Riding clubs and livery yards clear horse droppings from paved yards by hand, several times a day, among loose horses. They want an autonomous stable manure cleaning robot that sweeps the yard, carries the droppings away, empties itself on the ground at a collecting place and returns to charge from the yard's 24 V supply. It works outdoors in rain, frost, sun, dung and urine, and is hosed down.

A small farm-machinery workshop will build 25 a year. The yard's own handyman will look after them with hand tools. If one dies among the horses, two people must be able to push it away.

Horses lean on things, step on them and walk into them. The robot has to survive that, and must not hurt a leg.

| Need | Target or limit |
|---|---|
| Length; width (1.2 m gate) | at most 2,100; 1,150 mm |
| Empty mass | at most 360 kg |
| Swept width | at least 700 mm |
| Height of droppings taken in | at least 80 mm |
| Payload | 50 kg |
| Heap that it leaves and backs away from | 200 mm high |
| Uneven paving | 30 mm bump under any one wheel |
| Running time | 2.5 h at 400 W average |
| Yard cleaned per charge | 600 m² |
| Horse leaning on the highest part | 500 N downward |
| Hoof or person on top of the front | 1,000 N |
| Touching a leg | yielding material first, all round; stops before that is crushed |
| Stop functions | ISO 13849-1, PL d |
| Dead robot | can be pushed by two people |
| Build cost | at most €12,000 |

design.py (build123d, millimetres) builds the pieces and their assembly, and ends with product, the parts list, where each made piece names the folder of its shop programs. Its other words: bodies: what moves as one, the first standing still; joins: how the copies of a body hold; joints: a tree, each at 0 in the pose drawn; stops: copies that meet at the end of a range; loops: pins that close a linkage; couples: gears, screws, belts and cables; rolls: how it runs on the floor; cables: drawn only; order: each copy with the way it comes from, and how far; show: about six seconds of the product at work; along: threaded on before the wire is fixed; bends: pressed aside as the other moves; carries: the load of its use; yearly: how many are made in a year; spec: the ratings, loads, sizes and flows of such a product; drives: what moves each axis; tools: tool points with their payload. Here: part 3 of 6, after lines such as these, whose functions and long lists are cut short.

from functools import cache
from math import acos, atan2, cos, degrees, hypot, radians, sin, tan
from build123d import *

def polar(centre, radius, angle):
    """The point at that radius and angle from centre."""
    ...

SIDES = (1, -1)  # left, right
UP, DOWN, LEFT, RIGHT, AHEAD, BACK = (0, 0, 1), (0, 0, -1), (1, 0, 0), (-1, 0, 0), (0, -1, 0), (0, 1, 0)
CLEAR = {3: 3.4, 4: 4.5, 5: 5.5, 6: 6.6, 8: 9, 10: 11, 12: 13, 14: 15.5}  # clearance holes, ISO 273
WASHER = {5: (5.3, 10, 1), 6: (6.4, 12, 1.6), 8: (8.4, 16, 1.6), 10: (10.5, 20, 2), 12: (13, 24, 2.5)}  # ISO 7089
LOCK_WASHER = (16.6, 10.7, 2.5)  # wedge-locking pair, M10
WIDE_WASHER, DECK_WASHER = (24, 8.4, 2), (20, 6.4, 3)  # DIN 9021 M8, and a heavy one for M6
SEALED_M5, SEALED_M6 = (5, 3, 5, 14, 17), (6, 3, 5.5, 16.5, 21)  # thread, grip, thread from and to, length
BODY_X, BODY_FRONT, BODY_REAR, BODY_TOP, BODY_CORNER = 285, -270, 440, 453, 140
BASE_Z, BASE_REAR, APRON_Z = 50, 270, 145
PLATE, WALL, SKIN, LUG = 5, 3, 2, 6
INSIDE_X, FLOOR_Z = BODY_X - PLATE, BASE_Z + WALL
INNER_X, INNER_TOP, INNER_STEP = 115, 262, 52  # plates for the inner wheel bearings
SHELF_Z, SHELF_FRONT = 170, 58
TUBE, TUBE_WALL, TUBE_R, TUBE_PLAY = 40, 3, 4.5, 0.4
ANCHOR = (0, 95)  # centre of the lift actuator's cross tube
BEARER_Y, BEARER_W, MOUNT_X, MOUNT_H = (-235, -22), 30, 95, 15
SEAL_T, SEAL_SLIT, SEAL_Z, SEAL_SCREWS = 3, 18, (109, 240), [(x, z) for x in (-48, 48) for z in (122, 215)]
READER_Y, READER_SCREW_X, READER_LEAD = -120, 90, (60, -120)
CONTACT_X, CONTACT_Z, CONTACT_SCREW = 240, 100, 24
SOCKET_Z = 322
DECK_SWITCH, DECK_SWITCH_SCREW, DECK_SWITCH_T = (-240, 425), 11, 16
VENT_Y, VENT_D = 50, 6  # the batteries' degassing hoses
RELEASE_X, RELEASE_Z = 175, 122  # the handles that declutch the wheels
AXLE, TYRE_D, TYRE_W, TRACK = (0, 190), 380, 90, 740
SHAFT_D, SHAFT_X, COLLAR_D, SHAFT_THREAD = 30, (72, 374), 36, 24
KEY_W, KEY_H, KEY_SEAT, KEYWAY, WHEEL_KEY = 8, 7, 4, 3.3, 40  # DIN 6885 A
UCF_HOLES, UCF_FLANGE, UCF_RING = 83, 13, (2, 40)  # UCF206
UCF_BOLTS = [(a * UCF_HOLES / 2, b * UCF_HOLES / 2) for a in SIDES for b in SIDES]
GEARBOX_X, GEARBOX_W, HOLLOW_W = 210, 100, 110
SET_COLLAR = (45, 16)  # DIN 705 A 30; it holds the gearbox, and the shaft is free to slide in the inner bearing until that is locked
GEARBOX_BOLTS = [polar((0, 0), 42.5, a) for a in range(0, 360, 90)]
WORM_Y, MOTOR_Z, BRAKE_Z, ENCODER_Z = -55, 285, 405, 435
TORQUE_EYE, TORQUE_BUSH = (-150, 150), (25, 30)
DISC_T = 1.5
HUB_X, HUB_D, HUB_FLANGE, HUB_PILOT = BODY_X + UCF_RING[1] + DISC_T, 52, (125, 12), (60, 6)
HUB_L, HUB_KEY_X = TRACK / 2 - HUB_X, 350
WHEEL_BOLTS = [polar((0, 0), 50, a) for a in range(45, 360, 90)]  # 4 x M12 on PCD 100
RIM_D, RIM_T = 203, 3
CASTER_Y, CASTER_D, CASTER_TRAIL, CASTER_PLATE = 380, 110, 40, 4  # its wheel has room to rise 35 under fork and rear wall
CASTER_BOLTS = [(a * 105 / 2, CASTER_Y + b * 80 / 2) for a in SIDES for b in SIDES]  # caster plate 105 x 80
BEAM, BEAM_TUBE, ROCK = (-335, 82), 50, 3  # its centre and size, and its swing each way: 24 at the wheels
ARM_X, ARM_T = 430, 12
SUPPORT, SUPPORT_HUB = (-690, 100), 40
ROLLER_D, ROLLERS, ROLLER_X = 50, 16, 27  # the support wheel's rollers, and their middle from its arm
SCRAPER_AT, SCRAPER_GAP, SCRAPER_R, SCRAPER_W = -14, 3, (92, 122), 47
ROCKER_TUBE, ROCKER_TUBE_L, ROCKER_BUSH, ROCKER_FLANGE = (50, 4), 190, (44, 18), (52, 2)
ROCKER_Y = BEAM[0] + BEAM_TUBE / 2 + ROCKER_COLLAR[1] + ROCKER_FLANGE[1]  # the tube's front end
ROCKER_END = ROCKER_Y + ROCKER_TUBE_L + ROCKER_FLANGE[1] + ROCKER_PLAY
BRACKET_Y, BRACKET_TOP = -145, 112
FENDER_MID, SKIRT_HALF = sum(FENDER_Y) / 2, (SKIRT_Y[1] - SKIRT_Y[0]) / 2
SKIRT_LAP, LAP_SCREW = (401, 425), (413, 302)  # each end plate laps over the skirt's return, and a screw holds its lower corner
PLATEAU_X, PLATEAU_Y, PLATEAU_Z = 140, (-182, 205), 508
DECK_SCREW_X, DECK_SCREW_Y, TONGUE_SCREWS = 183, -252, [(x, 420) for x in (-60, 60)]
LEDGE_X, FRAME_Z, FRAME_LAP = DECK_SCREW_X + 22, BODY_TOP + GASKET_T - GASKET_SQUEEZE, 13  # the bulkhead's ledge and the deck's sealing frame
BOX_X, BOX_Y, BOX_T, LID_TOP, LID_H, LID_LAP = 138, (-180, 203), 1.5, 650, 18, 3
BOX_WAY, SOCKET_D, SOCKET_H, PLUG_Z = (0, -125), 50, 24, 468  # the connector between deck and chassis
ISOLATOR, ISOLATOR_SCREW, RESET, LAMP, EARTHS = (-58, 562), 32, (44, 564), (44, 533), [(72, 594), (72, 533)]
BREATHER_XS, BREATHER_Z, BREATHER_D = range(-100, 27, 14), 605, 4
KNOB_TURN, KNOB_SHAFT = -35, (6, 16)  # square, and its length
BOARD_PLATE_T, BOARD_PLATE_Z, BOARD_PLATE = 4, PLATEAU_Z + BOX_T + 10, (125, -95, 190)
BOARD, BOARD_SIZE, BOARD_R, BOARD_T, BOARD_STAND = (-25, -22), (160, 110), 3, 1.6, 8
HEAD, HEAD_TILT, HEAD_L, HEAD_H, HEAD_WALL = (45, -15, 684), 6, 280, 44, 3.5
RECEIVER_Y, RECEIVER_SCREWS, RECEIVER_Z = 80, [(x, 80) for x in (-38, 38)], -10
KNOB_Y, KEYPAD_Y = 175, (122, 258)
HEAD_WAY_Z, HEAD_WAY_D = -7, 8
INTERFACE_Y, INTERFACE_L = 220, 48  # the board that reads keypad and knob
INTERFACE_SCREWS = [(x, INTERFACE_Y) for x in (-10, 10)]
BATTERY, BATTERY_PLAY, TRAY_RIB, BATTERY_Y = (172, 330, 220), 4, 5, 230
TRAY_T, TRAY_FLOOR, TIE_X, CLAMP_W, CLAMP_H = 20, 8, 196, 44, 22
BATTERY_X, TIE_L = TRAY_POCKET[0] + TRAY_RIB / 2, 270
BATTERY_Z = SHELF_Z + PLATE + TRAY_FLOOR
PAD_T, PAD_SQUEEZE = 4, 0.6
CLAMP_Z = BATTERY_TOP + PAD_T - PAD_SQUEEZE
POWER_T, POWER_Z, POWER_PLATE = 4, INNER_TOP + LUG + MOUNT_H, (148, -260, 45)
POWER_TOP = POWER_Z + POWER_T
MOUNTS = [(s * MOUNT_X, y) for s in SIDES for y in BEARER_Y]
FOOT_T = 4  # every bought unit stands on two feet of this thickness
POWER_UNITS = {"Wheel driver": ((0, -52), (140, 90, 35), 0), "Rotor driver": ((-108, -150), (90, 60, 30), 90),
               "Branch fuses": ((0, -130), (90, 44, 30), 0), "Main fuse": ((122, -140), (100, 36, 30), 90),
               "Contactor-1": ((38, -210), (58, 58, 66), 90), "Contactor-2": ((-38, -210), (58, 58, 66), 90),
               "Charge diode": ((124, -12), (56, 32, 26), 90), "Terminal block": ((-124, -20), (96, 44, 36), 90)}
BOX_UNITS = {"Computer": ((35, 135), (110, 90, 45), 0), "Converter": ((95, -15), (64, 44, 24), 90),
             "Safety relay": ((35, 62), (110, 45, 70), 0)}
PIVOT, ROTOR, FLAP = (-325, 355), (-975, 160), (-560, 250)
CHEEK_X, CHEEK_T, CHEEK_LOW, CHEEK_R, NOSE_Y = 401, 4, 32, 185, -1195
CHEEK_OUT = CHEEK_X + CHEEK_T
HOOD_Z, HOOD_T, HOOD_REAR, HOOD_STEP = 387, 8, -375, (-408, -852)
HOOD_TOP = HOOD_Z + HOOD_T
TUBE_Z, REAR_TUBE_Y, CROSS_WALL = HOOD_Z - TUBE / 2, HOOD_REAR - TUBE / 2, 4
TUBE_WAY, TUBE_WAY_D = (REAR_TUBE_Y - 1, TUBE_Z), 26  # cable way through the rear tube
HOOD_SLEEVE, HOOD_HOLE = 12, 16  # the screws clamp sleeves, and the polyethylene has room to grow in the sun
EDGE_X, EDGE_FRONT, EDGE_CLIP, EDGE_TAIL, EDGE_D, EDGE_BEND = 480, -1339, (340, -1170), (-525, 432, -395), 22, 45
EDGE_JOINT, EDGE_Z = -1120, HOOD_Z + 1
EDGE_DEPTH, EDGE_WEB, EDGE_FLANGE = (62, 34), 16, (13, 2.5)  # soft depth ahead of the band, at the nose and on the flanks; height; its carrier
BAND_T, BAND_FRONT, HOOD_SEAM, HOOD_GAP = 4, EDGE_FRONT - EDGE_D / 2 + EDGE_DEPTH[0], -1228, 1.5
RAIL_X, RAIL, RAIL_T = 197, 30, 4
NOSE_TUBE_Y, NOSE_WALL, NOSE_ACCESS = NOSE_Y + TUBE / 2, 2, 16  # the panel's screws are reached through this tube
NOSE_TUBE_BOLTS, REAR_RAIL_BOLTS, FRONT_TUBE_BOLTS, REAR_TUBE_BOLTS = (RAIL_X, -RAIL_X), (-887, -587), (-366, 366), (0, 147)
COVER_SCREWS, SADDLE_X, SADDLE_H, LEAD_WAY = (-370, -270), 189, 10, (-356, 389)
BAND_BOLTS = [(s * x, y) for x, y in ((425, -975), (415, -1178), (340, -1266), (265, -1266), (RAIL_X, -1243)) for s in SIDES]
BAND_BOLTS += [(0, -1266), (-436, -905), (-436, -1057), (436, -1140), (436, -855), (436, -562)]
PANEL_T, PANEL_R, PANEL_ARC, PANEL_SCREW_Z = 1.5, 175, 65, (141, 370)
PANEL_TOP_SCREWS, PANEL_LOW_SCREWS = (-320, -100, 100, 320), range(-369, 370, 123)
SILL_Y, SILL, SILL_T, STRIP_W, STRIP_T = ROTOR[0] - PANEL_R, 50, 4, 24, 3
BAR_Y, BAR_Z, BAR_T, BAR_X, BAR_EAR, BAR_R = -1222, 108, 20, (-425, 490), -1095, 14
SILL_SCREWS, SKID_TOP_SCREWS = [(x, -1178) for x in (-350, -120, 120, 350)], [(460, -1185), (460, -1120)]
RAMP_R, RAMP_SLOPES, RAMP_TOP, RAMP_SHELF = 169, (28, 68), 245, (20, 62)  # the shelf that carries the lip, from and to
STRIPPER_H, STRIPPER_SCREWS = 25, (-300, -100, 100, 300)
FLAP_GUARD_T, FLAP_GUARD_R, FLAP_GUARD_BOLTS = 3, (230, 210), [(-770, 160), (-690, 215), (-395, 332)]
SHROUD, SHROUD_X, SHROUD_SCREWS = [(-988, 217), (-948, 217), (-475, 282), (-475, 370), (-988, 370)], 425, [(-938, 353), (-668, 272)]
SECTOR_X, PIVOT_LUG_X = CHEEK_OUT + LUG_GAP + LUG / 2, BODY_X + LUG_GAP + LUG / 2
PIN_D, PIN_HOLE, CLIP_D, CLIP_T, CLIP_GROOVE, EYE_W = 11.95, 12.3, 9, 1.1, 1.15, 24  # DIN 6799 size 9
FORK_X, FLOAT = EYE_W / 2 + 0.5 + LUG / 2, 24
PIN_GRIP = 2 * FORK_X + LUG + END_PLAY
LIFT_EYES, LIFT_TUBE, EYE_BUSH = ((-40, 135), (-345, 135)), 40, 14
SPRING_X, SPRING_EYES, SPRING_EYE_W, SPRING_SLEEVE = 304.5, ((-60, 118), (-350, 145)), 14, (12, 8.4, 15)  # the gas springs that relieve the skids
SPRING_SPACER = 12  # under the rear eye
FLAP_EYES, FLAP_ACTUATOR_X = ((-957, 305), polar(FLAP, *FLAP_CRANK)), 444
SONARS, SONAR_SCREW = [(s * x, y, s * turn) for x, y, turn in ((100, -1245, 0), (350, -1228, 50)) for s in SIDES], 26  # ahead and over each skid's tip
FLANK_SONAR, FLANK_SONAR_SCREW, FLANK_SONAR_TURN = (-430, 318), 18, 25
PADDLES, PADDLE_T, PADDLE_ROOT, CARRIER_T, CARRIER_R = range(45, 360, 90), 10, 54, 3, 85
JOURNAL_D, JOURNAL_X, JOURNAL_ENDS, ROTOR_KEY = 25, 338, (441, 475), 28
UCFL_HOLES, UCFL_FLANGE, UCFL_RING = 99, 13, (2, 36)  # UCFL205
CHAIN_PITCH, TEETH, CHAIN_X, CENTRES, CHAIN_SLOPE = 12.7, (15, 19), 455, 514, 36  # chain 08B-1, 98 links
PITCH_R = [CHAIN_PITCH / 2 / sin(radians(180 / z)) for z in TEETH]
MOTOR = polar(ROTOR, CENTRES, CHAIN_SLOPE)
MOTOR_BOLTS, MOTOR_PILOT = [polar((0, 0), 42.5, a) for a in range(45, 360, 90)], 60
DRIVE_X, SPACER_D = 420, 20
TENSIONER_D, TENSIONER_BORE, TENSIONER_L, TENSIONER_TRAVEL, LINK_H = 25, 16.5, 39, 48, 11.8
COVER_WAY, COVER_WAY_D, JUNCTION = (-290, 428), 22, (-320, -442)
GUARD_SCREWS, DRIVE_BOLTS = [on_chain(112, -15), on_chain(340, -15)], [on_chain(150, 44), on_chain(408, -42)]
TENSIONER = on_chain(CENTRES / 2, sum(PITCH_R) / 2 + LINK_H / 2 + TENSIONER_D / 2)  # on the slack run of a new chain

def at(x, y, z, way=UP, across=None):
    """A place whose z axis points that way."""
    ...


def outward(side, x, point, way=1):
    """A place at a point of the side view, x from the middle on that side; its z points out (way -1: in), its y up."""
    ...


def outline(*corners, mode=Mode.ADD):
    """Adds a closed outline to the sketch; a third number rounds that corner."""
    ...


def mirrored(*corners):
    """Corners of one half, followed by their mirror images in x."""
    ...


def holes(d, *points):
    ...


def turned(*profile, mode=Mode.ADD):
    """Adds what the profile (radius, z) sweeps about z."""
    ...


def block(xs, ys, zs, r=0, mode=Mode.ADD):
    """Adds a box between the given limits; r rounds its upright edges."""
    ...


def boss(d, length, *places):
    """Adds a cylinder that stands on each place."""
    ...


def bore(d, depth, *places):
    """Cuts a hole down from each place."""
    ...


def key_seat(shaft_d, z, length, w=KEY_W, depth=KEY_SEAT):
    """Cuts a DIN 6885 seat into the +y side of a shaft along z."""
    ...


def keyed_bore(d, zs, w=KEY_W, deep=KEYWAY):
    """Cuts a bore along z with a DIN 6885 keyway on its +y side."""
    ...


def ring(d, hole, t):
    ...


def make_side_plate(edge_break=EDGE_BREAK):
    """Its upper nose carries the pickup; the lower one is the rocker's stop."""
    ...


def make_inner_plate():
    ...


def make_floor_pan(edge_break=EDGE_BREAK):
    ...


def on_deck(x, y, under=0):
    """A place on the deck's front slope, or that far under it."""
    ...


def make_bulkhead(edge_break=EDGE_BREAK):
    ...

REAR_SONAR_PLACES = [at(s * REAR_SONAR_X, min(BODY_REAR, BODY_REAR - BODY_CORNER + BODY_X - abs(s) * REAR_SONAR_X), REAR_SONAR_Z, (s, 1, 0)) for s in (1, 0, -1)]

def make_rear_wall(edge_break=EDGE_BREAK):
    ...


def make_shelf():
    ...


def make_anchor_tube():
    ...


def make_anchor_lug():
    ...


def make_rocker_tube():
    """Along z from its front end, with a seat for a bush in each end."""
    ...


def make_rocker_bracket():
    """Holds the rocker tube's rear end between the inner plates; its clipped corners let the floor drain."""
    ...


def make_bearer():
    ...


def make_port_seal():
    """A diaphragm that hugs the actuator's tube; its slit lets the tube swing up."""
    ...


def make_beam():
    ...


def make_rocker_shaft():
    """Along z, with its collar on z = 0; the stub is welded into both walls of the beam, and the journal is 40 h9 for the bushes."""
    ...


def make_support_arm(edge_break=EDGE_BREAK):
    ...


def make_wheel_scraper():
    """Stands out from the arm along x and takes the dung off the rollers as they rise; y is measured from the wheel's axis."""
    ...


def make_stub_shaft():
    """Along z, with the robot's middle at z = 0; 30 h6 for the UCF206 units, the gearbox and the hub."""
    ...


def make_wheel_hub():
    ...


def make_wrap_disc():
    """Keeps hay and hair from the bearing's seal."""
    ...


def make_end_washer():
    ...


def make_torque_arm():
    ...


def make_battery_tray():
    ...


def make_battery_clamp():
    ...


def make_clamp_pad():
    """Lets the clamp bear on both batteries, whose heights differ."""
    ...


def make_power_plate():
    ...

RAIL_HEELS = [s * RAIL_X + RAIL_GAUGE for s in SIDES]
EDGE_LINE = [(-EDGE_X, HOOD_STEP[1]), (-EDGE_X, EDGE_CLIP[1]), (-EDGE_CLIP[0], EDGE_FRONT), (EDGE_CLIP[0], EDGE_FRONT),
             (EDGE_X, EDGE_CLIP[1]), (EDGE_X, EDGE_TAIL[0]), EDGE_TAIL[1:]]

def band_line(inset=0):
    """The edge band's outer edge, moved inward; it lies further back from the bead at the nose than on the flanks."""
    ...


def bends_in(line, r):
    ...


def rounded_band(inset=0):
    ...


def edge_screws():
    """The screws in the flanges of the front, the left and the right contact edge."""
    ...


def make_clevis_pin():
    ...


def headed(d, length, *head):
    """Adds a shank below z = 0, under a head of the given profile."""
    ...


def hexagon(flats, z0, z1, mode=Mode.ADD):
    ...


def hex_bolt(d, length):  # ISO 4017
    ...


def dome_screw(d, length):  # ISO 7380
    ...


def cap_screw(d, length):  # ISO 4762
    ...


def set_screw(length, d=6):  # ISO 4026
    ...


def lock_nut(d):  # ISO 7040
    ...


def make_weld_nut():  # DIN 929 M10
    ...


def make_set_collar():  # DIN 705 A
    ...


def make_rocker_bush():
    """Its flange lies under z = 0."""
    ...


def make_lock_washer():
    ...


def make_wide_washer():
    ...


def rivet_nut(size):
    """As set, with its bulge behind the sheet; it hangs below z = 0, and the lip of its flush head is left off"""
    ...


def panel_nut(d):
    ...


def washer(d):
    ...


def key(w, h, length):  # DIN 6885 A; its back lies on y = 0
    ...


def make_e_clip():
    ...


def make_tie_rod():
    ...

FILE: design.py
# Bought units


def make_wheel_bearing():
    with BuildPart() as p:
        block((-54, 54), (-54, 54), (0, UCF_FLANGE), 12)
        turned((0, UCF_FLANGE), (40, UCF_FLANGE), (37, 31), (28, 31), (28, 29), (0, 29))
        bore(44.2, 31, at(0, 0, 31))
        bore(12, UCF_FLANGE, *[at(*b, UCF_FLANGE) for b in UCF_BOLTS])
    return p.part


def insert_ring(d, outside, zs):
    """The inner ring of a bearing insert, with the thread for its set screw."""
    with BuildPart() as p:
        turned((d / 2, zs[0]), (outside / 2, zs[0]), (outside / 2, zs[1]), (d / 2, zs[1]))
        bore(6, outside / 2, at(0, outside / 2, zs[1] - 4.5, BACK))
    return p.part


def make_wheel_bearing_ring():
    return insert_ring(SHAFT_D, 44, UCF_RING)


def make_rotor_bearing():
    with BuildPart() as p:
        with BuildSketch():
            outline((-91, 0, 15.5), (0, -36.7, 34), (91, 0, 15.5), (0, 36.7, 34))
            holes(16, *[(s * UCFL_HOLES / 2, 0) for s in SIDES])
        extrude(amount=UCFL_FLANGE)
        turned((0, UCFL_FLANGE), (33, UCFL_FLANGE), (31, 27), (24, 27), (24, 25), (0, 25))
        bore(36.2, 27, at(0, 0, 27))
    return p.part


def make_rotor_bearing_ring():
    return insert_ring(JOURNAL_D, 36, UCFL_RING)


def make_wheel_gearbox():
    """Worm stage round the axle, spur stage on top."""
    half, top = GEARBOX_W / 2, MOTOR_Z - AXLE[1]
    with BuildPart() as p:
        with BuildSketch(Plane.YZ):
            outline((-96, -60, 12), (52, -60, 40), (52, 60, 40), (-96, 60, 8))
            holes(45.2, (0, 0))
        extrude(amount=half, both=True)
        block((-46, 46), (WORM_Y - 46, WORM_Y + 46), (60, top), 20)
        for x in range(-36, 37, 12):  # cooling ribs
            block((x - 2, x + 2), (-102, -96), (-45, 50))
        block((-6, 6), (-10, 30), (-72, -56), 3)  # the lever that declutches the worm wheel
        bore(8, 16, *[outward(s, half, b) for s in SIDES for b in GEARBOX_BOLTS])
    return p.part


def make_wheel_gearbox_output():
    with BuildPart() as p:
        Cylinder(22.5, HOLLOW_W)
        keyed_bore(SHAFT_D, (-HOLLOW_W / 2, HOLLOW_W / 2))
    return p.part


def make_wheel_motor():
    high = BRAKE_Z - MOTOR_Z
    with BuildPart() as p:
        turned((0, 0), (45, 0), (45, 12), (42, 12), (42, high - 22), (44, high - 22), (44, high), (0, high))
        block((-16, 16), (-58, -38), (high - 50, high - 24), 3)  # terminals
    return p.part


def make_wheel_brake():
    high = ENCODER_Z - BRAKE_Z
    with BuildPart() as p:
        turned((0, 0), (42, 0), (42, 6), (34, 6), (34, 10), (42, 10), (42, high), (0, high))
        block((-8, 8), (-50, -40), (12, 26), 2)
    return p.part


def make_wheel_encoder():
    with BuildPart() as p:
        turned((0, 0), (29, 0), (29, 18, 3), (0, 18))
        block((-7, 7), (-38, -26), (3, 15), 2)
    return p.part


def make_torque_bush():
    return ring(TORQUE_BUSH[0] + 0.06, 10.2, TORQUE_BUSH[1])


def make_tyre():
    r, bead, half = TYRE_D / 2, RIM_D / 2, TYRE_W / 2
    with BuildPart() as p:
        turned((bead, -30), (bead + 13, -30), (bead + 40, -half, 40), (r - 8, 4 - half, 18), (r, -12), (r, 12), (r - 8, half - 4, 18), (bead + 40, half, 40), (bead + 13, 30), (bead, 30))
        for z in (-24, -8, 8, 24):  # ribbed tread
            turned((r - 8, z - 2), (r + 1, z - 2), (r + 1, z + 2), (r - 8, z + 2), mode=Mode.SUBTRACT)
    return p.part


def make_rim():
    bead, pilot = RIM_D / 2, HUB_PILOT[0] / 2
    with BuildPart() as p:
        turned((pilot, 0), (bead - RIM_T, 0), (bead - RIM_T, -33), (bead + 12, -33), (bead + 12, -30), (bead, -30), (bead, 30), (bead + 12, 30),
               (bead + 12, 33), (bead - RIM_T, 33), (bead - RIM_T, RIM_T), (pilot, RIM_T))
        bore(CLEAR[12], RIM_T, *[at(*b, RIM_T) for b in WHEEL_BOLTS])
    return p.part


def make_support_wheel():
    """Its sealed rollers let it run sideways when the robot turns; they are drawn fast to it"""
    r, pitch = SUPPORT[1] - ROLLER_D / 2, 360 / ROLLERS
    with BuildPart() as p:
        turned((10.1, 1), (24, 1), (26, ROLLER_X - 5), (r + 4, ROLLER_X - 5), (r + 4, ROLLER_X + 5), (26, ROLLER_X + 5), (24, SUPPORT_HUB - 1), (10.1, SUPPORT_HUB - 1))
        with BuildSketch(Plane.XZ) as section:
            with Locations((r, ROLLER_X)):
                Circle(ROLLER_D / 2)
        barrel = revolve(section.sketch, Axis.Z, pitch - 3, mode=Mode.PRIVATE)
        with PolarLocations(0, ROLLERS, 1.5 - pitch / 2):
            add(barrel)
    return p.part


def make_support_sleeve():
    return ring(20, 12.2, SUPPORT_HUB)


def make_caster_plate():
    """Hangs below z = 0."""
    with BuildPart() as p:
        block((-66, 66), (-52, 52), (-CASTER_PLATE, 0), 10)
        boss(78, 12, at(0, 0, 0, DOWN))
        boss(20, 22, at(0, 0, 0, DOWN))
        bore(CLEAR[8], CASTER_PLATE, *[at(x, y - CASTER_Y, 0) for x, y in CASTER_BOLTS])
    return p.part


def make_caster_fork():
    """A soft spring lets the wheel rise 35, so that the tyres keep their load; it is drawn rigid"""
    top, axle = SHELF_Z - 12.1, CASTER_D / 2
    with BuildPart() as p:
        with BuildSketch(Plane.YZ):
            outline((-30, top - 10), (CASTER_TRAIL - 12, axle - 16, 10), (CASTER_TRAIL + 18, axle - 16, 12), (30, top - 10))
        extrude(amount=27, both=True)
        block((-23, 23), (-40, 70), (0, top - 10), mode=Mode.SUBTRACT)
        boss(82, 10, at(0, 0, top, DOWN))
        boss(24, 20, at(0, -18, top - 10, DOWN))  # spring
        bore(20.2, 10, at(0, 0, top))
        boss(12, 68, at(-34, CASTER_TRAIL, axle, LEFT))
    return p.part


def make_caster_wheel():
    r = CASTER_D / 2
    with BuildPart() as p:
        turned((6.1, -22.5), (18, -22.5), (20, -12), (r - 16, -12), (r - 14, -20), (r, -20, 9), (r, 20, 9), (r - 14, 20), (r - 16, 12), (20, 12), (18, 22.5), (6.1, 22.5))
    return p.part

def actuator_eye(y, hole=12):
    with BuildSketch(Plane.YZ) as eye:
        with Locations((y, 0)):
            Circle(14)
    extrude(eye.sketch, amount=EYE_W / 2, both=True)
    bore(hole, EYE_W, at(EYE_W / 2, y, 0, LEFT))


def actuator_case(width, tube, rod, length):
    """A screw actuator pointing to -y, with its rear eye at the origin and its motor over the tube."""
    motor_z = (tube + width) / 2 + 2
    with BuildPart() as p:
        block((-EYE_W / 2, EYE_W / 2), (-22, -7), (-11, 11))
        actuator_eye(0)
        with BuildSketch(Plane.XZ.offset(22)):
            outline(*mirrored((width / 2, -22, 12), (width / 2, motor_z + width / 2, width / 2 - 2)))
        extrude(amount=58)
        boss(width - 4, 110, at(0, -80, motor_z, AHEAD))
        boss(tube, length - 120, at(0, -80, 0, AHEAD))
        bore(rod + 0.2, length - 105, at(0, 40 - length, 0, AHEAD))
    return p.part


def actuator_rod(rod, length, inner_end):
    with BuildPart() as p:
        boss(rod, length - inner_end - 7, at(0, -inner_end, 0, AHEAD))
        actuator_eye(-length, EYE_BUSH)
    return p.part


def make_rod_bush():
    return ring(EYE_BUSH, 12, EYE_W)


LIFT_LENGTH, FLAP_LENGTH, SPRING_LENGTH = [hypot(a[0] - b[0], a[1] - b[1]) for a, b in (LIFT_EYES, FLAP_EYES, SPRING_EYES)]
FLAP_SLANT, SPRING_SLANT = [degrees(atan2(b[1] - a[1], b[0] - a[0])) for a, b in (FLAP_EYES, SPRING_EYES)]


def make_lift_actuator():
    return actuator_case(60, LIFT_TUBE, 22, LIFT_LENGTH - 20)


def make_lift_rod():
    return actuator_rod(22, LIFT_LENGTH, 90)


def make_flap_actuator():
    """It stands run out while the flap is shut."""
    return actuator_case(44, 36, 20, FLAP_LENGTH - 120)


def make_flap_rod():
    return actuator_rod(20, FLAP_LENGTH, 210)


def spring_eye(y):
    boss(22, SPRING_EYE_W, at(-SPRING_EYE_W / 2, y, 0, LEFT))
    bore(SPRING_SLEEVE[0] + 0.1, SPRING_EYE_W, at(SPRING_EYE_W / 2, y, 0, LEFT))


def make_gas_spring():
    """Its tube points to -y, from the eye at the origin."""
    with BuildPart() as p:
        boss(12, 12, at(0, -8, 0, AHEAD))
        boss(22, SPRING_LENGTH - 60, at(0, -18, 0, AHEAD))
        bore(10.1, SPRING_LENGTH - 110, at(0, 42 - SPRING_LENGTH, 0, AHEAD))
        spring_eye(0)
    return p.part


def make_gas_spring_rod():
    with BuildPart() as p:
        boss(10, SPRING_LENGTH - 98, at(0, -90, 0, AHEAD))
        spring_eye(-SPRING_LENGTH)
    return p.part


@cache
def make_spring_sleeve():
    return ring(*SPRING_SLEEVE)


@cache
def make_rear_spring_spacer():
    return ring(20, SPRING_SLEEVE[1], SPRING_SPACER)


def make_rotor_gearmotor():
    """Its flange lies on z = 0, with the shaft toward +z."""
    with BuildPart() as p:
        turned((0, -225), (46, -225), (52, -218), (52, -84), (55, -84), (55, -14), (60, -12), (60, 0), (MOTOR_PILOT / 2, 0), (MOTOR_PILOT / 2, 3), (0, 3))
        block((-62, -30), (-46, -22), (-COVER_WAY[0] - DRIVE_X - 18, -COVER_WAY[0] - DRIVE_X + 18), 3)  # terminals
        bore(20.2, 43, at(0, 0, 3))
        bore(8, 16, *[at(*b, 0) for b in MOTOR_BOLTS])
    return p.part


MOTOR_KEY_Z = 26


def make_rotor_gearmotor_shaft():
    with BuildPart() as p:
        turned((0, -39.8), (10, -39.8), (10, 43), (9, 44), (0, 44))
        key_seat(20, MOTOR_KEY_Z, 22, 6, 3.5)
    return p.part


def sprocket(k):
    """Adds the 08B plate wheel of the motor (0) or the rotor (1), about z = 0."""
    with BuildSketch() as teeth:
        Circle(PITCH_R[k] + 3.3)
        with PolarLocations(PITCH_R[k], TEETH[k]):
            Circle(4.3, mode=Mode.SUBTRACT)
            Polygon((-2, -3.7), (5, -6.8), (5, 6.8), (-2, 3.7), align=None, mode=Mode.SUBTRACT)
    extrude(teeth.sketch, amount=3.6, both=True)


HUB_R = [r - LINK_H / 2 for r in PITCH_R]
SPROCKET_SCREW_Z = (-15, 15)


def make_motor_sprocket():
    with BuildPart() as p:
        sprocket(0)
        boss(2 * HUB_R[0], 30, at(0, 0, -21))
        keyed_bore(20, (-21, 9), 6, 2.8)
        bore(6, HUB_R[0], at(0, HUB_R[0], SPROCKET_SCREW_Z[0], BACK))
    return p.part


def make_clutch_sprocket():
    """A plate wheel between the friction discs of a torque limiter."""
    back, end = CHEEK_OUT + UCFL_RING[1] - CHAIN_X, JOURNAL_ENDS[1] - CHAIN_X + 2
    with BuildPart() as p:
        sprocket(1)
        turned((0, back), (HUB_R[1], back), (HUB_R[1], 9), (24, 11), (24, end), (0, end))
        keyed_bore(JOURNAL_D, (back, end))
        bore(6, 24, at(0, 24, SPROCKET_SCREW_Z[1], BACK))
    return p.part


def make_chain():
    """Along x from the rotor to the motor; the links are two bands, with rollers in the free runs"""
    wrap = degrees(acos((PITCH_R[1] - PITCH_R[0]) / CENTRES))
    with BuildPart() as p:
        with BuildSketch(Plane.XY.offset(3.9)):
            for grow, mode in ((LINK_H / 2, Mode.ADD), (-LINK_H / 2, Mode.SUBTRACT)):
                with BuildLine():
                    low = CenterArc((0, 0), PITCH_R[1] + grow, wrap, 360 - 2 * wrap)
                    high = CenterArc((CENTRES, 0), PITCH_R[0] + grow, -wrap, 2 * wrap)
                    Line(low @ 1, high @ 0)
                    Line(high @ 1, low @ 0)
                make_face(mode=mode)
        extrude(amount=3.2)
        mirror(about=Plane.XY)
        rollers = [polar(polar((0, 0), PITCH_R[1], s * wrap), k * CHAIN_PITCH, s * (wrap - 90)) for s in SIDES for k in range(3, 38)]
        boss(8.5, 7.8, *[at(*q, -3.9) for q in rollers])
        boss(4.4, 17, *[at(*q, -8.5) for q in rollers])
    return p.part


def contact_edge(line, xs, ys, screws):
    """The part of the bumper between those limits: a round bead along the line and a soft web behind it,
    bonded to an aluminium angle whose flange is screwed under the edge band. The switching strip lies in the bead."""
    top, flange = HOOD_TOP - 1 - EDGE_Z, HOOD_Z - BAND_T - EDGE_Z
    with BuildPart() as p:
        with BuildSketch(Plane.XY.offset(top)):
            outline(*bends_in(EDGE_LINE, EDGE_BEND), *rounded_band()[::-1])
        extrude(amount=-EDGE_WEB)
        with BuildSketch(Plane.XY.offset(flange)):
            outline(*bends_in(band_line(-2)[:-1], 10), *bends_in(band_line(EDGE_FLANGE[0])[:-1], 9)[::-1])
        extrude(amount=-EDGE_FLANGE[1])
        block(xs, ys, (-EDGE_D, EDGE_D), mode=Mode.INTERSECT)
        with BuildLine() as path:
            if len(line) > 2:
                FilletPolyline(*line, radius=EDGE_BEND)
            else:
                Line(*line)
        with BuildSketch(Plane(line[0], z_dir=Vector(*line[1]) - Vector(*line[0]))):
            Circle(EDGE_D / 2)
        sweep(path=path.line)
        bore(CLEAR[4], EDGE_FLANGE[1], *[at(*q, flange) for q in screws])
    return p.part


def make_right_edge():
    return contact_edge([EDGE_LINE[0], (-EDGE_X, EDGE_JOINT)], (-2 * EDGE_X, 0), (EDGE_JOINT, 0), edge_screws()[2])


def make_front_edge():
    return contact_edge([(-EDGE_X, EDGE_JOINT), *EDGE_LINE[1:5], (EDGE_X, EDGE_JOINT)], (-2 * EDGE_X, 2 * EDGE_X), (2 * EDGE_FRONT, EDGE_JOINT), edge_screws()[0])


def make_left_edge():
    return contact_edge([(EDGE_X, EDGE_JOINT), *EDGE_LINE[5:]], (0, 2 * EDGE_X), (EDGE_JOINT, 0), edge_screws()[1])


def make_battery():
    """The thicker post, in front, is plus."""
    (w, length, high) = BATTERY
    with BuildPart() as p:
        block((-w / 2, w / 2), (-length / 2, length / 2), (0, high), 8)
        boss(19.5, 14, at(0, 30 - length / 2, high))
        boss(17.9, 14, at(0, length / 2 - 30, high))
        boss(8, BATTERY_Y - length / 2 - VENT_Y + 4, at(0, -length / 2, high - 12, AHEAD))  # degassing elbow
    return p.part


def make_rubber_mount():
    with BuildPart() as p:
        boss(25, MOUNT_H, at(0, 0, 0))
        boss(6, LUG, at(0, 0, 0, DOWN))
        bore(6, 8, at(0, 0, MOUNT_H))
    return p.part


def footed(size, fins=False, r=4):
    """A cased unit on two feet, with a row of terminals along each long side of its top."""
    length, w, high = size
    with BuildPart() as p:
        block((-length / 2 - 16, length / 2 + 16), (-10, 10), (0, FOOT_T), 4)
        block((-length / 2, length / 2), (-w / 2, w / 2), (0, high - 6), r)
        for s in SIDES:
            block((r - length / 2, length / 2 - r), sorted((s * (w / 2 - 11), s * (w / 2 - 1))), (high - 6, high))
        for y in range(-int(w / 2) + 18, int(w / 2) - 17, 8) if fins else ():
            block((6 - length / 2, length / 2 - 6), (y - 1, y + 1), (high - 6, high))
        bore(CLEAR[4], FOOT_T, *[at(s * (length / 2 + 8), 0, FOOT_T) for s in SIDES])
    return p.part


def make_wheel_driver():
    return footed(POWER_UNITS["Wheel driver"][1], True)


def make_rotor_driver():
    return footed(POWER_UNITS["Rotor driver"][1], True)


def make_branch_fuses():
    return footed(POWER_UNITS["Branch fuses"][1])


def make_main_fuse():
    return footed(POWER_UNITS["Main fuse"][1])


def make_charge_diode():
    return footed(POWER_UNITS["Charge diode"][1])


def make_contactor():
    return footed(POWER_UNITS["Contactor-1"][1], r=14)


def make_terminal_block():
    with BuildPart() as p:
        size = POWER_UNITS["Terminal block"][1]
        add(footed(size))
        block((4 - size[0] / 2, size[0] / 2 - 4), (-13, 13), (size[2] - 6, size[2]))
    return p.part


def make_computer():
    return footed(BOX_UNITS["Computer"][1], True)


def make_converter():
    return footed(BOX_UNITS["Converter"][1], True)


def make_safety_relay():
    return footed(BOX_UNITS["Safety relay"][1], r=2)


@cache
def make_hood_sleeve():
    return ring(HOOD_SLEEVE, WIDE_WASHER[1], HOOD_T)


def make_plate_spacer():
    return ring(14, CLEAR[6], BOARD_PLATE_Z - PLATEAU_Z - BOX_T)


def make_board_spacer():
    return ring(6, CLEAR[3], BOARD_STAND)


def grommet(hole, grip, wall=3):
    r = hole / 2
    with BuildPart() as p:
        turned((r - wall, -2), (r + 1, -2), (r + 1, 0), (r, 0), (r, grip), (r + 1, grip), (r + 1, grip + 2), (r - wall, grip + 2))
    return p.part


def make_deck_socket():
    """Its flange lies on the box's floor, which is z = 0."""
    r = SOCKET_D / 2
    with BuildPart() as p:
        turned((0, -22), (r, -22), (r, 0), (r + 5, 0), (r + 5, 4), (r, 4), (r, SOCKET_H), (0, SOCKET_H))
    return p.part


def make_deck_plug():
    """Its coupling ring screws on to the socket; the loom leaves it toward +y."""
    r, low = SOCKET_D / 2, PLUG_Z - PLATEAU_Z - BOX_T
    with BuildPart() as p:
        turned((0, low - 16), (r - 4, low - 16, 8), (r - 4, -28), (r + 4, -28), (r + 4, -10), (r, -10), (r, -22.5), (0, -22.5))
        boss(30, 40, at(0, 0, low + 2, BACK))
    return p.part


def make_cheek_grommet():
    return grommet(TUBE_WAY_D, CHEEK_T)


def make_cover_grommet():
    return grommet(COVER_WAY_D, SKIN)


def make_head_grommet():
    return grommet(HEAD_WAY_D, HEAD_WALL, 1.5)


def make_isolator():
    """Behind the panel, which is z = 0."""
    with BuildPart() as p:
        block((-24, 24), (-38, 38), (-52, -BOX_T), 5)
        bore(10.1, 40, at(0, 0, -BOX_T))
        bore(4, 10, *[at(0, s * ISOLATOR_SCREW, -BOX_T) for s in SIDES])
    return p.part


def make_isolator_shaft():
    with BuildPart() as p:
        boss(10, 41, at(0, 0, 0, DOWN))
        Box(KNOB_SHAFT[0], KNOB_SHAFT[0], KNOB_SHAFT[1], align=(Align.CENTER, Align.CENTER, Align.MIN))
        bore(3, 12, at(0, 0, KNOB_SHAFT[1]))
    return p.part


def make_isolator_knob():
    with BuildPart() as p:
        turned((0, 0.5), (19, 0.5), (17, 9), (0, 9))
        block((-21, 21), (-6, 6), (9, 30), 5)
        block(*2 * [(-KNOB_SHAFT[0] / 2 - 0.05, KNOB_SHAFT[0] / 2 + 0.05)], (0, KNOB_SHAFT[1]), mode=Mode.SUBTRACT)
        bore(CLEAR[3], 30, at(0, 0, 30))
        bore(6.5, 25 - KNOB_SHAFT[1], at(0, 0, 30))
    return p.part


def panel_fitting(d, behind, *head):
    with BuildPart() as p:
        headed(d, behind, *head)
    return p.part


def make_reset_button():
    with BuildPart() as p:
        turned((0, -44), (11, -44), (11, 0), (17, 0), (17, 16), (15, 16), (15, 5), (13, 5), (13, 15, 3), (0, 15))  # shrouded against muzzles
    return p.part


def make_stop_button():
    """A free-standing mushroom head, struck by the palm and turned to let go."""
    with BuildPart() as p:
        turned((0, -44), (11, -44), (11, 0), (15, 0), (15, 12), (10, 12), (10, 20), (20, 20), (20, 31, 6), (0, 34))
    return p.part


def make_stop_collar():
    return ring(60, 22.3, 1)


def make_breather():
    with BuildPart() as p:
        Box(BREATHER_XS[-1] - BREATHER_XS[0] + 10, 8, 0.3, align=(Align.CENTER, Align.CENTER, Align.MIN))
    return p.part


def make_release_handle():
    return panel_fitting(12, 24, (9, 0), (9, 4), (4, 4), (4, 26), (16, 28), (16, 38, 4))


def make_rear_sonar():
    return panel_fitting(18, 26, (12, 0), (12, 2), (10, 3))


def make_lamp():
    return panel_fitting(12, 26, (9, 0), (9, 3), (7, 3), (7, 10, 5))


def make_socket():
    return panel_fitting(22, 24, (16, 0), (16, 5), (13, 5), (13, 22, 8))


def make_conduit_gland():
    with BuildPart() as p:
        turned((8.5, -11), (12.5, -11), (12.5, 0), (16, 0), (16, 20, 2), (8.5, 20))
        hexagon(32, 0, 6)
        bore(17, 20, at(0, 0, 20))
    return p.part


def make_lead_gland():
    with BuildPart() as p:
        turned((3.2, -8), (6, -8), (6, 5.5), (8.3, 5.5), (8.3, 17), (6, 22), (3.2, 22))
        hexagon(15, 0, 3.5)
        bore(6.4, 4, at(0, 0, 4))
    return p.part


def make_charging_contact():
    with BuildPart() as p:
        block((-15, 15), (-CONTACT_SCREW - 8, CONTACT_SCREW + 8), (0, 6), 6)
        turned((0, -22), (10, -22), (10, 0), (14, 0), (14, 18), (11, 18), (11, 30, 6), (0, 30))
        bore(CLEAR[5], 6, *[at(0, s * CONTACT_SCREW, 6) for s in SIDES])
    return p.part


def make_reader():
    """Hangs below z = 0; its lead leaves upward."""
    with BuildPart() as p:
        block((-READER_SCREW_X - 10, READER_SCREW_X + 10), (-14, 14), (-6, 0), 6)
        block((12 - READER_SCREW_X, READER_SCREW_X - 12), (-50, 50), (-14, 0), 10)
        boss(13, 14, at(READER_LEAD[0], READER_LEAD[1] - READER_Y, 0))
        bore(CLEAR[5], 6, *[at(s * READER_SCREW_X, 0, 0) for s in SIDES])
    return p.part


def make_deck_switch():
    with BuildPart() as p:
        block((-17, 17), (-24, 12), (0, DECK_SWITCH_T), 3)
        boss(7, FRAME_Z - DECK_SWITCH[1], at(0, 0, DECK_SWITCH_T / 2, BACK))  # plunger, pressed in by the deck
        bore(CLEAR[4], DECK_SWITCH_T, *[at(s * DECK_SWITCH_SCREW, 0, DECK_SWITCH_T) for s in SIDES])
    return p.part


def barrel_sensor(d, length):
    with BuildPart() as p:
        turned((0, 0), (d / 2, 0), (d / 2, length - 10), (4, length - 10), (4, length), (0, length))
    return p.part


def make_pulse_sensor():
    return barrel_sensor(12, 45)


def make_fill_sensor():
    return barrel_sensor(18, 42)


def make_sonar():
    """Hangs below z = 0 and looks to -y, under the contact edge."""
    with BuildPart() as p:
        block((-SONAR_SCREW - 6, SONAR_SCREW + 6), (-7, 7), (-5, 0), 3)
        block((-18, 18), (-12, 12), (-42, 0), 3)
        boss(15, 3, at(0, -12, -32, AHEAD))
        bore(CLEAR[3], 5, *[at(s * SONAR_SCREW, 0, 0) for s in SIDES])
    return p.part


def make_flank_sonar():
    """Stands on z = 0 and looks along z, turned toward -x."""
    face = Pos(0, 0, 40) * Rot(0, -FLANK_SONAR_TURN, 0)
    with BuildPart() as p:
        block((-12, 12), (-12, 12), (0, 50), 3)
        split(bisect_by=Plane(face), keep=Keep.BOTTOM)
        block((-7, 7), (-FLANK_SONAR_SCREW - 6, FLANK_SONAR_SCREW + 6), (0, 5), 3)
        boss(15, 3, face)
        bore(CLEAR[3], 5, *[at(0, s * FLANK_SONAR_SCREW, 5) for s in SIDES])
    return p.part


def make_junction_box():
    with BuildPart() as p:
        block((-60, 60), (-28, REAR_TUBE_Y - JUNCTION[1] + 12), (0, FOOT_T), 6)
        block((-60, 60), (-28, 28), (0, 52), 6)
        boss(32, 14, at(-60, 0, 26, RIGHT))
        bore(CLEAR[8], FOOT_T, *[at(x - JUNCTION[0], REAR_TUBE_Y - JUNCTION[1], FOOT_T) for x in COVER_SCREWS])
    return p.part


def make_lead_saddle():
    """It lies on the hood and holds the left orange lead behind the hood's rear edge."""
    y, z = LEAD_WAY[0] - REAR_TUBE_Y, LEAD_WAY[1] - HOOD_TOP
    with BuildPart() as p:
        block((-25, 25), (-16, y + 9), (0, SADDLE_H), 4)
        block((-25, 25), (y - 9, y + 9), (z - 9, 0), 4)
        bore(9.4, 50, at(25, y, z, LEFT))
        bore(CLEAR[8], SADDLE_H, at(0, 0, SADDLE_H))
    return p.part


def make_receiver():
    """It carries the radio too, which the steel box would screen."""
    with BuildPart() as p:
        block((-43, 43), (-26, 26), (0, 1.6), 3)
        block((-28, 28), (-22, 22), (1.6, 10), 2)
        block((-13, 13), (-13, 13), (10, 16), 3)  # patch antenna
        block((34, 40), (-24, -12), (1.6, 3.6))  # the radio's chip antenna
        bore(3.2, 1.6, *[at(x, y - RECEIVER_Y, 1.6) for x, y in RECEIVER_SCREWS])
    return p.part


def make_key_interface():
    """Each end has two sockets: in front for knob and receiver, behind for the keypad's tail and the head's lead."""
    end = INTERFACE_L / 2
    with BuildPart() as p:
        block((-15, 15), (-end, end), (0, 1.6), 2)
        block((-5, 5), (-8, 8), (1.6, 4))
        for s in SIDES:
            block((-9, 9), sorted((s * (end - 9), s * end)), (1.6, 9))
        bore(3.2, 1.6, *[at(x, 0, 1.6) for x, y in INTERFACE_SCREWS])
    return p.part


def make_keypad():
    with BuildPart() as p:
        block((-24, 24), KEYPAD_Y, (0, 0.8), 6)
        boss(10, 1.5, *[at(x, y, 0) for x in (-14, 0, 14) for y in (135, 150, 204, 222, 240)])
        bore(26, 1, at(0, KNOB_Y, 1))
    return p.part


def make_jog_knob():
    with BuildPart() as p:
        turned((0, -14), (6, -14), (6, 0), (12, 0), (11, 11, 3), (0, 11))
    return p.part


# Places. Copies are numbered left before right.
ORIGIN = Location()
ROTOR_PLACE, FLAP_PLACE = Pos(0, *ROTOR), Pos(0, *FLAP)
PADDLE_PLACES = [ROTOR_PLACE * Rot(a, 0, 0) for a in PADDLES]  # y radial, z the way the rotor turns
SHAFT_PLACES = [outward(s, 0, AXLE) for s in SIDES]
JOURNAL_PLACES = [outward(s, 0, ROTOR) * Rot(0, 0, 90 * s) for s in SIDES]
UCF_PLACES = [p for s in SIDES for p in (outward(s, INNER_X, AXLE, -1), outward(s, BODY_X, AXLE))]
UCFL_PLACES = [p * Pos(0, 0, CHEEK_OUT) for p in JOURNAL_PLACES]
GEAR_PLACES = [Pos(s * GEARBOX_X, *AXLE) for s in SIDES]
FENDER_PLACES = [Pos(0, FENDER_MID, 0) * Rot(0, 0, a) for a in (0, 180)]
LAP_PLACES = [p * at(LAP_SCREW[0], s * SKIRT_HALF, LAP_SCREW[1], (0, s, 0)) for p in FENDER_PLACES for s in SIDES]
PIVOT_PLACES = [outward(s, BODY_X, PIVOT) for s in SIDES] + [outward(s, CHEEK_OUT, FLAP) for s in SIDES]
PIVOT_NUTS = [outward(s, INSIDE_X, PIVOT, -1) for s in SIDES] + [outward(s, CHEEK_X, FLAP, -1) for s in SIDES]
PIN_PLACES = [outward(1, -FORK_X - LUG / 2, eye) for eye in LIFT_EYES]
LIFT_PLACE = Pos(0, *LIFT_EYES[0])
SPRING_PLACES = [Pos(s * SPRING_X, *SPRING_EYES[0]) * Rot(SPRING_SLANT + 180, 0, 0) for s in SIDES]
SPRING_FEET = (BODY_X + SPRING_SPACER, PIVOT_LUG_X + LUG / 2)  # the faces that carry a gas spring's rear and front eye
SPRING_PINS = [outward(s, foot, eye) for foot, eye in zip(SPRING_FEET, SPRING_EYES) for s in SIDES]
FLAP_ACTUATOR_PLACE = Pos(FLAP_ACTUATOR_X, *FLAP_EYES[0]) * Rot(FLAP_SLANT + 180, 0, 0)  # its motor hangs under the tube
MOTOR_PLACE = outward(-1, DRIVE_X, MOTOR)
SPROCKET_PLACES = [outward(-1, CHAIN_X, MOTOR), JOURNAL_PLACES[1] * Pos(0, 0, CHAIN_X)]
RAMP_NORMAL, STRIP_Z = (0, *polar((0, 0), 1, RAMP_SLOPES[0] + 90)), CARRIER_T / 2 + PADDLE_T
RAIL_PLACES = [Pos(heel, 0, HOOD_Z) * Rot(0, 180, 0) for heel in RAIL_HEELS]
SHAFT_ENDS = [*[p * Pos(0, 0, TRACK / 2 + HUB_PILOT[1]) for p in SHAFT_PLACES], at(0, ROCKER_END, BEAM[1], BACK)]  # both wheels' and the rocker's
SPACER_PLACES = [*[outward(-1, CHEEK_OUT, q) for q in GUARD_SCREWS + DRIVE_BOLTS], *[outward(s, CHEEK_OUT, q) for s in SIDES for q in FLAP_GUARD_BOLTS]]
STANDOFF_PLACES = [*[outward(-1, DRIVE_X + PLATE, q) for q in GUARD_SCREWS], *[outward(1, CHEEK_OUT, q) for q in SHROUD_SCREWS]]
FLANK_SONAR_PLACES = [outward(s, DRIVE_X + FLAP_GUARD_T, FLANK_SONAR) * Rot(0, 0, 90 - 90 * s) for s in SIDES]
CONTACT_PLACES = [at(s * CONTACT_X, BASE_REAR, CONTACT_Z, BACK, RIGHT) for s in SIDES]
DECK_SWITCH_PLACE = at(DECK_SWITCH[0], BODY_FRONT + WALL, DECK_SWITCH[1], BACK, RIGHT)
LID_SCREW_X = BOX_X + LID_LAP
TENSIONER_PLACE = outward(-1, DRIVE_X + PLATE, TENSIONER)

# Rivet nuts: the piece that each is set in, and the place of its mouth
SMALL_CHASSIS_NUTS = [*[("Floor pan-1", at(s * READER_SCREW_X, READER_Y, BASE_Z, DOWN)) for s in SIDES],
                      *[("Floor pan-1", p * Pos(0, s * CONTACT_SCREW, 0)) for p in CONTACT_PLACES for s in SIDES],
                      *[("Bulkhead-1", at(x, BODY_FRONT, z, AHEAD)) for x, z in SEAL_SCREWS]]
LARGE_CHASSIS_NUTS = [*[("Bulkhead-1", on_deck(s * DECK_SCREW_X, DECK_SCREW_Y, SKIN)) for s in SIDES],
                      *[("Rear wall-1", at(x, BODY_REAR, z, BACK)) for x, z in TONGUE_SCREWS]]
HOUSING_NUTS = [*[("Front tube-1", at(x, ROTOR[0] - TUBE / 2, PANEL_SCREW_Z[1], AHEAD)) for x in PANEL_TOP_SCREWS],
                *[("Front tube-1", at(x, ROTOR[0], HOOD_Z - TUBE, DOWN)) for x in STRIPPER_SCREWS],
                *[("Sill-1", at(x, SILL_Y, PANEL_SCREW_Z[0], AHEAD)) for x in PANEL_LOW_SCREWS],
                *[("Sill-1", at(*q, BAR_Z)) for q in SILL_SCREWS]]
HOOD_NUTS = [*[("Edge band-1", at(*q, HOOD_Z)) for q in BAND_BOLTS],
             *[("Front tube-1", at(x, ROTOR[0], HOOD_Z)) for x in FRONT_TUBE_BOLTS],
             *[("Rear tube-1", at(x, REAR_TUBE_Y, HOOD_Z)) for x in (*REAR_TUBE_BOLTS, *COVER_SCREWS, SADDLE_X)],
             *[(f"Rear rail-{k}", at(s * RAIL_X, y, HOOD_Z)) for k, s in enumerate(SIDES, 1) for y in REAR_RAIL_BOLTS]]
NOSE_NUTS = [("Nose tube-1", at(x, NOSE_TUBE_Y, HOOD_Z)) for x in NOSE_TUBE_BOLTS]


def on_box(point, depth=0):
    """A place on the control box's front, or that far behind it and facing in."""
    return at(point[0], BOX_Y[0] + depth, point[1], BACK if depth else AHEAD, LEFT)


def on_plate(units, name, z):
    centre, size, turn = units[name]
    return Pos(*centre, z) * Rot(0, 0, turn)


if __name__ == "__main__":
    assembly = Compound(children=[
        ORIGIN * make_floor_pan(),  # Floor pan-1
        *[Pos(s * (BODY_X - PLATE / 2), 0, 0) * make_side_plate() for s in SIDES],  # Side plate
        *[Pos(s * (INNER_X + PLATE / 2), 0, 0) * make_inner_plate() for s in SIDES],  # Inner plate
        ORIGIN * make_bulkhead(),  # Bulkhead-1
        ORIGIN * make_rear_wall(),  # Rear wall-1
        Pos(0, 0, SHELF_Z) * make_shelf(),  # Shelf-1
        at(0, ROCKER_Y, BEAM[1], BACK) * make_rocker_tube(),  # Rocker tube-1
        Pos(0, BRACKET_Y, 0) * make_rocker_bracket(),  # Rocker bracket-1
        Pos(0, *ANCHOR) * make_anchor_tube(),  # Anchor tube-1
        *[Pos(s * FORK_X, 0, 0) * make_anchor_lug() for s in SIDES],  # Anchor lug
        *[Pos(0, y, INNER_TOP) * make_bearer() for y in BEARER_Y],  # Bearer
        *[p * rivet_nut(SEALED_M5) for host, p in SMALL_CHASSIS_NUTS],  # Small chassis rivet nut
        *[p * rivet_nut(SEALED_M6) for host, p in LARGE_CHASSIS_NUTS],  # Large chassis rivet nut

        *[p * make_wheel_bearing() for p in UCF_PLACES],  # Wheel bearing
        *[p * make_wheel_bearing_ring() for p in UCF_PLACES],  # Wheel bearing ring
        *[p * at(0, SHAFT_D / 2 + 6, UCF_RING[1] - 4.5, BACK) * set_screw(6) for p in UCF_PLACES],  # Wheel set screw
        *[p * Pos(*b, UCF_FLANGE) * hex_bolt(10, 30) for p in UCF_PLACES for b in UCF_BOLTS],  # Wheel bearing bolt
        *[p * at(*b, -PLATE, DOWN) * make_weld_nut() for p in UCF_PLACES for b in UCF_BOLTS],  # Weld nut
        *[p * make_wheel_gearbox() for p in GEAR_PLACES],  # Wheel gearbox
        *[p * Pos(0, 0, GEARBOX_X) * make_wheel_gearbox_output() for p in SHAFT_PLACES],  # Wheel gearbox output
        *[Pos(s * GEARBOX_X, WORM_Y, MOTOR_Z) * make_wheel_motor() for s in SIDES],  # Wheel motor
        *[Pos(s * GEARBOX_X, WORM_Y, BRAKE_Z) * make_wheel_brake() for s in SIDES],  # Wheel brake
        *[Pos(s * GEARBOX_X, WORM_Y, ENCODER_Z) * make_wheel_encoder() for s in SIDES],  # Wheel encoder
        *[Pos(s * (GEARBOX_X + GEARBOX_W / 2 + PLATE / 2), *AXLE) * make_torque_arm() for s in SIDES],  # Torque arm
        *[p * Pos(*b, GEARBOX_X + GEARBOX_W / 2 + PLATE) * hex_bolt(8, 16) for p in SHAFT_PLACES for b in GEARBOX_BOLTS],  # Gearbox bolt
        *[outward(s, INSIDE_X, TORQUE_EYE, -1) * make_torque_bush() for s in SIDES],  # Torque bush
        *[outward(s, BODY_X, TORQUE_EYE) * hex_bolt(10, 50) for s in SIDES],  # Torque bolt
        *[outward(s, INSIDE_X - TORQUE_BUSH[1], TORQUE_EYE, -1) * lock_nut(10) for s in SIDES],  # Torque nut
        *[p * Pos(0, 0, GEARBOX_X - HOLLOW_W / 2 - SET_COLLAR[1]) * make_set_collar() for p in SHAFT_PLACES],  # Set collar
        *[p * at(0, SHAFT_D / 2 + 8, GEARBOX_X - (HOLLOW_W + SET_COLLAR[1]) / 2, BACK) * set_screw(8, 8) for p in SHAFT_PLACES],  # Collar set screw
        *[p * make_stub_shaft() for p in SHAFT_PLACES],  # Stub shaft

        *[p * Pos(0, SHAFT_D / 2 - KEY_SEAT, z) * key(KEY_W, KEY_H, WHEEL_KEY) for p in SHAFT_PLACES for z in (GEARBOX_X, HUB_KEY_X)],  # Wheel key
        *[p * Pos(0, 0, HUB_X - DISC_T) * make_wrap_disc() for p in SHAFT_PLACES],  # Wrap disc
        *[p * Pos(0, 0, HUB_X) * make_wheel_hub() for p in SHAFT_PLACES],  # Wheel hub
        *[p * make_end_washer() for p in SHAFT_ENDS],  # End washer
        *[p * Pos(0, 0, PLATE) * make_lock_washer() for p in SHAFT_ENDS],  # Lock washer
        *[p * Pos(0, 0, PLATE + LOCK_WASHER[2]) * hex_bolt(10, 30) for p in SHAFT_ENDS],  # End bolt
        *[p * Pos(0, 0, TRACK / 2) * make_rim() for p in SHAFT_PLACES],  # Rim
        *[p * Pos(0, 0, TRACK / 2) * make_tyre() for p in SHAFT_PLACES],  # Tyre
        *[p * Pos(*b, TRACK / 2 + RIM_T) * hex_bolt(12, 16) for p in SHAFT_PLACES for b in WHEEL_BOLTS],  # Wheel bolt

        Pos(0, CASTER_Y, SHELF_Z) * make_caster_plate(),  # Caster plate-1
        Pos(0, CASTER_Y, 0) * make_caster_fork(),  # Caster fork-1
        outward(1, 0, (CASTER_Y + CASTER_TRAIL, CASTER_D / 2)) * make_caster_wheel(),  # Caster wheel-1
        *[Pos(*b, SHELF_Z + PLATE) * hex_bolt(8, 20) for b in CASTER_BOLTS],  # Caster bolt
        *[at(*b, SHELF_Z - CASTER_PLATE, DOWN) * lock_nut(8) for b in CASTER_BOLTS],  # Caster nut
        *[at(0, y, BEAM[1], way) * make_rocker_bush() for y, way in ((ROCKER_Y, BACK), (ROCKER_Y + ROCKER_TUBE_L, AHEAD))],  # Rocker bush
        Pos(0, *BEAM) * make_beam(),  # Beam-1
        at(0, BEAM[0] + BEAM_TUBE / 2, BEAM[1], BACK) * make_rocker_shaft(),  # Rocker shaft-1
        *[Pos(s * (ARM_X + ARM_T / 2), 0, 0) * make_support_arm() for s in SIDES],  # Support arm
        *[Pos(s * (ARM_X + ARM_T), *SUPPORT) * Rot(SCRAPER_AT, 90 - 90 * s, 0) * make_wheel_scraper() for s in SIDES],  # Wheel scraper
        *[outward(s, ARM_X + ARM_T, SUPPORT) * make_support_sleeve() for s in SIDES],  # Support sleeve
        *[outward(s, ARM_X + ARM_T, SUPPORT) * make_support_wheel() for s in SIDES],  # Support wheel
        *[outward(s, ARM_X + ARM_T + SUPPORT_HUB, SUPPORT) * washer(12) for s in SIDES],  # Support washer
        *[outward(s, ARM_X + ARM_T + SUPPORT_HUB + WASHER[12][2], SUPPORT) * hex_bolt(12, 55) for s in SIDES],  # Support bolt

        LIFT_PLACE * make_lift_actuator(),  # Lift actuator-1
        LIFT_PLACE * make_lift_rod(),  # Lift rod-1
        outward(1, -EYE_W / 2, LIFT_EYES[1]) * make_rod_bush(),  # Lift rod bush-1
        *[p * make_clevis_pin() for p in PIN_PLACES],  # Clevis pin
        *[p * Pos(0, 0, PIN_GRIP) * make_e_clip() for p in PIN_PLACES],  # Clevis clip
        *[p * make_gas_spring() for p in SPRING_PLACES],  # Gas spring
        *[p * make_gas_spring_rod() for p in SPRING_PLACES],  # Gas spring rod
        *[p * make_spring_sleeve() for p in SPRING_PINS],  # Spring sleeve
        *[p * Pos(0, 0, SPRING_SLEEVE[2]) * make_wide_washer() for p in SPRING_PINS],  # Spring washer
        *[outward(s, BODY_X, SPRING_EYES[0]) * make_rear_spring_spacer() for s in SIDES],  # Rear spring spacer
        *[p * Pos(0, 0, SPRING_SLEEVE[2] + WIDE_WASHER[2]) * hex_bolt(8, 45) for p in SPRING_PINS[:2]],  # Rear spring bolt
        *[p * Pos(0, 0, SPRING_SLEEVE[2] + WIDE_WASHER[2]) * hex_bolt(8, 35) for p in SPRING_PINS[2:]],  # Front spring bolt
        *[outward(s, x, eye, -1) * lock_nut(8) for x, eye in zip((INSIDE_X, PIVOT_LUG_X - LUG / 2), SPRING_EYES) for s in SIDES],  # Spring nut
        at(0, BODY_FRONT, 0, AHEAD, LEFT) * make_port_seal(),  # Port seal-1
        *[at(x, BODY_FRONT - SEAL_T, z, AHEAD) * washer(5) for x, z in SEAL_SCREWS],  # Seal washer
        *[at(x, BODY_FRONT - SEAL_T - WASHER[5][2], z, AHEAD) * dome_screw(5, 16) for x, z in SEAL_SCREWS],  # Seal screw
        Pos(0, READER_Y, BASE_Z) * make_reader(),  # Transponder reader-1
        *[at(s * READER_SCREW_X, READER_Y, BASE_Z - 6, DOWN) * dome_screw(5, 16) for s in SIDES],  # Reader screw
        *[p * make_charging_contact() for p in CONTACT_PLACES],  # Charging contact
        *[p * Pos(0, s * CONTACT_SCREW, 6) * dome_screw(5, 16) for p in CONTACT_PLACES for s in SIDES],  # Contact screw
        at(0, BODY_REAR, SOCKET_Z, BACK) * make_socket(),  # Service socket-1
        at(0, BODY_REAR - WALL, SOCKET_Z, AHEAD) * panel_nut(22),  # Socket nut-1
        *[p * make_rear_sonar() for p in REAR_SONAR_PLACES],  # Rear sonar
        *[p * at(0, 0, -WALL, DOWN) * panel_nut(18) for p in REAR_SONAR_PLACES],  # Rear sonar nut
        *[at(s * RELEASE_X, BASE_REAR, RELEASE_Z, BACK) * make_release_handle() for s in SIDES],  # Release handle
        *[at(s * RELEASE_X, BASE_REAR - WALL, RELEASE_Z, AHEAD) * panel_nut(12) for s in SIDES],  # Release nut
        DECK_SWITCH_PLACE * make_deck_switch(),  # Deck switch-1
        *[DECK_SWITCH_PLACE * at(s * DECK_SWITCH_SCREW, 0, -WALL, DOWN) * dome_screw(4, 25) for s in SIDES],  # Deck switch screw
        *[DECK_SWITCH_PLACE * Pos(s * DECK_SWITCH_SCREW, 0, DECK_SWITCH_T) * lock_nut(4) for s in SIDES],  # Deck switch nut

        Pos(0, BATTERY_Y, SHELF_Z + PLATE) * make_battery_tray(),  # Battery tray-1
        *[Pos(s * BATTERY_X, BATTERY_Y, BATTERY_Z) * make_battery() for s in SIDES],  # Battery
        Pos(0, BATTERY_Y, CLAMP_Z - PAD_T) * make_clamp_pad(),  # Clamp pad-1
        Pos(0, BATTERY_Y, CLAMP_Z) * make_battery_clamp(),  # Battery clamp-1
        *[Pos(s * TIE_X, BATTERY_Y, SHELF_Z + TIE_L - 12) * make_tie_rod() for s in SIDES],  # Tie rod
        *[at(s * TIE_X, BATTERY_Y, SHELF_Z, DOWN) * lock_nut(8) for s in SIDES],  # Tie rod jam nut
        *[Pos(s * TIE_X, BATTERY_Y, CLAMP_Z + SKIN) * lock_nut(8) for s in SIDES],  # Tie nut
        *[Pos(*q, INNER_TOP + LUG) * make_rubber_mount() for q in MOUNTS],  # Rubber mount
        Pos(0, 0, POWER_Z) * make_power_plate(),  # Power plate-1
        *[Pos(*q, POWER_TOP) * cap_screw(6, 10) for q in MOUNTS],  # Mount screw
        on_plate(POWER_UNITS, "Wheel driver", POWER_TOP) * make_wheel_driver(),  # Wheel driver-1
        on_plate(POWER_UNITS, "Rotor driver", POWER_TOP) * make_rotor_driver(),  # Rotor driver-1
        on_plate(POWER_UNITS, "Branch fuses", POWER_TOP) * make_branch_fuses(),  # Branch fuses-1
        on_plate(POWER_UNITS, "Main fuse", POWER_TOP) * make_main_fuse(),  # Main fuse-1
        on_plate(POWER_UNITS, "Charge diode", POWER_TOP) * make_charge_diode(),  # Charge diode-1
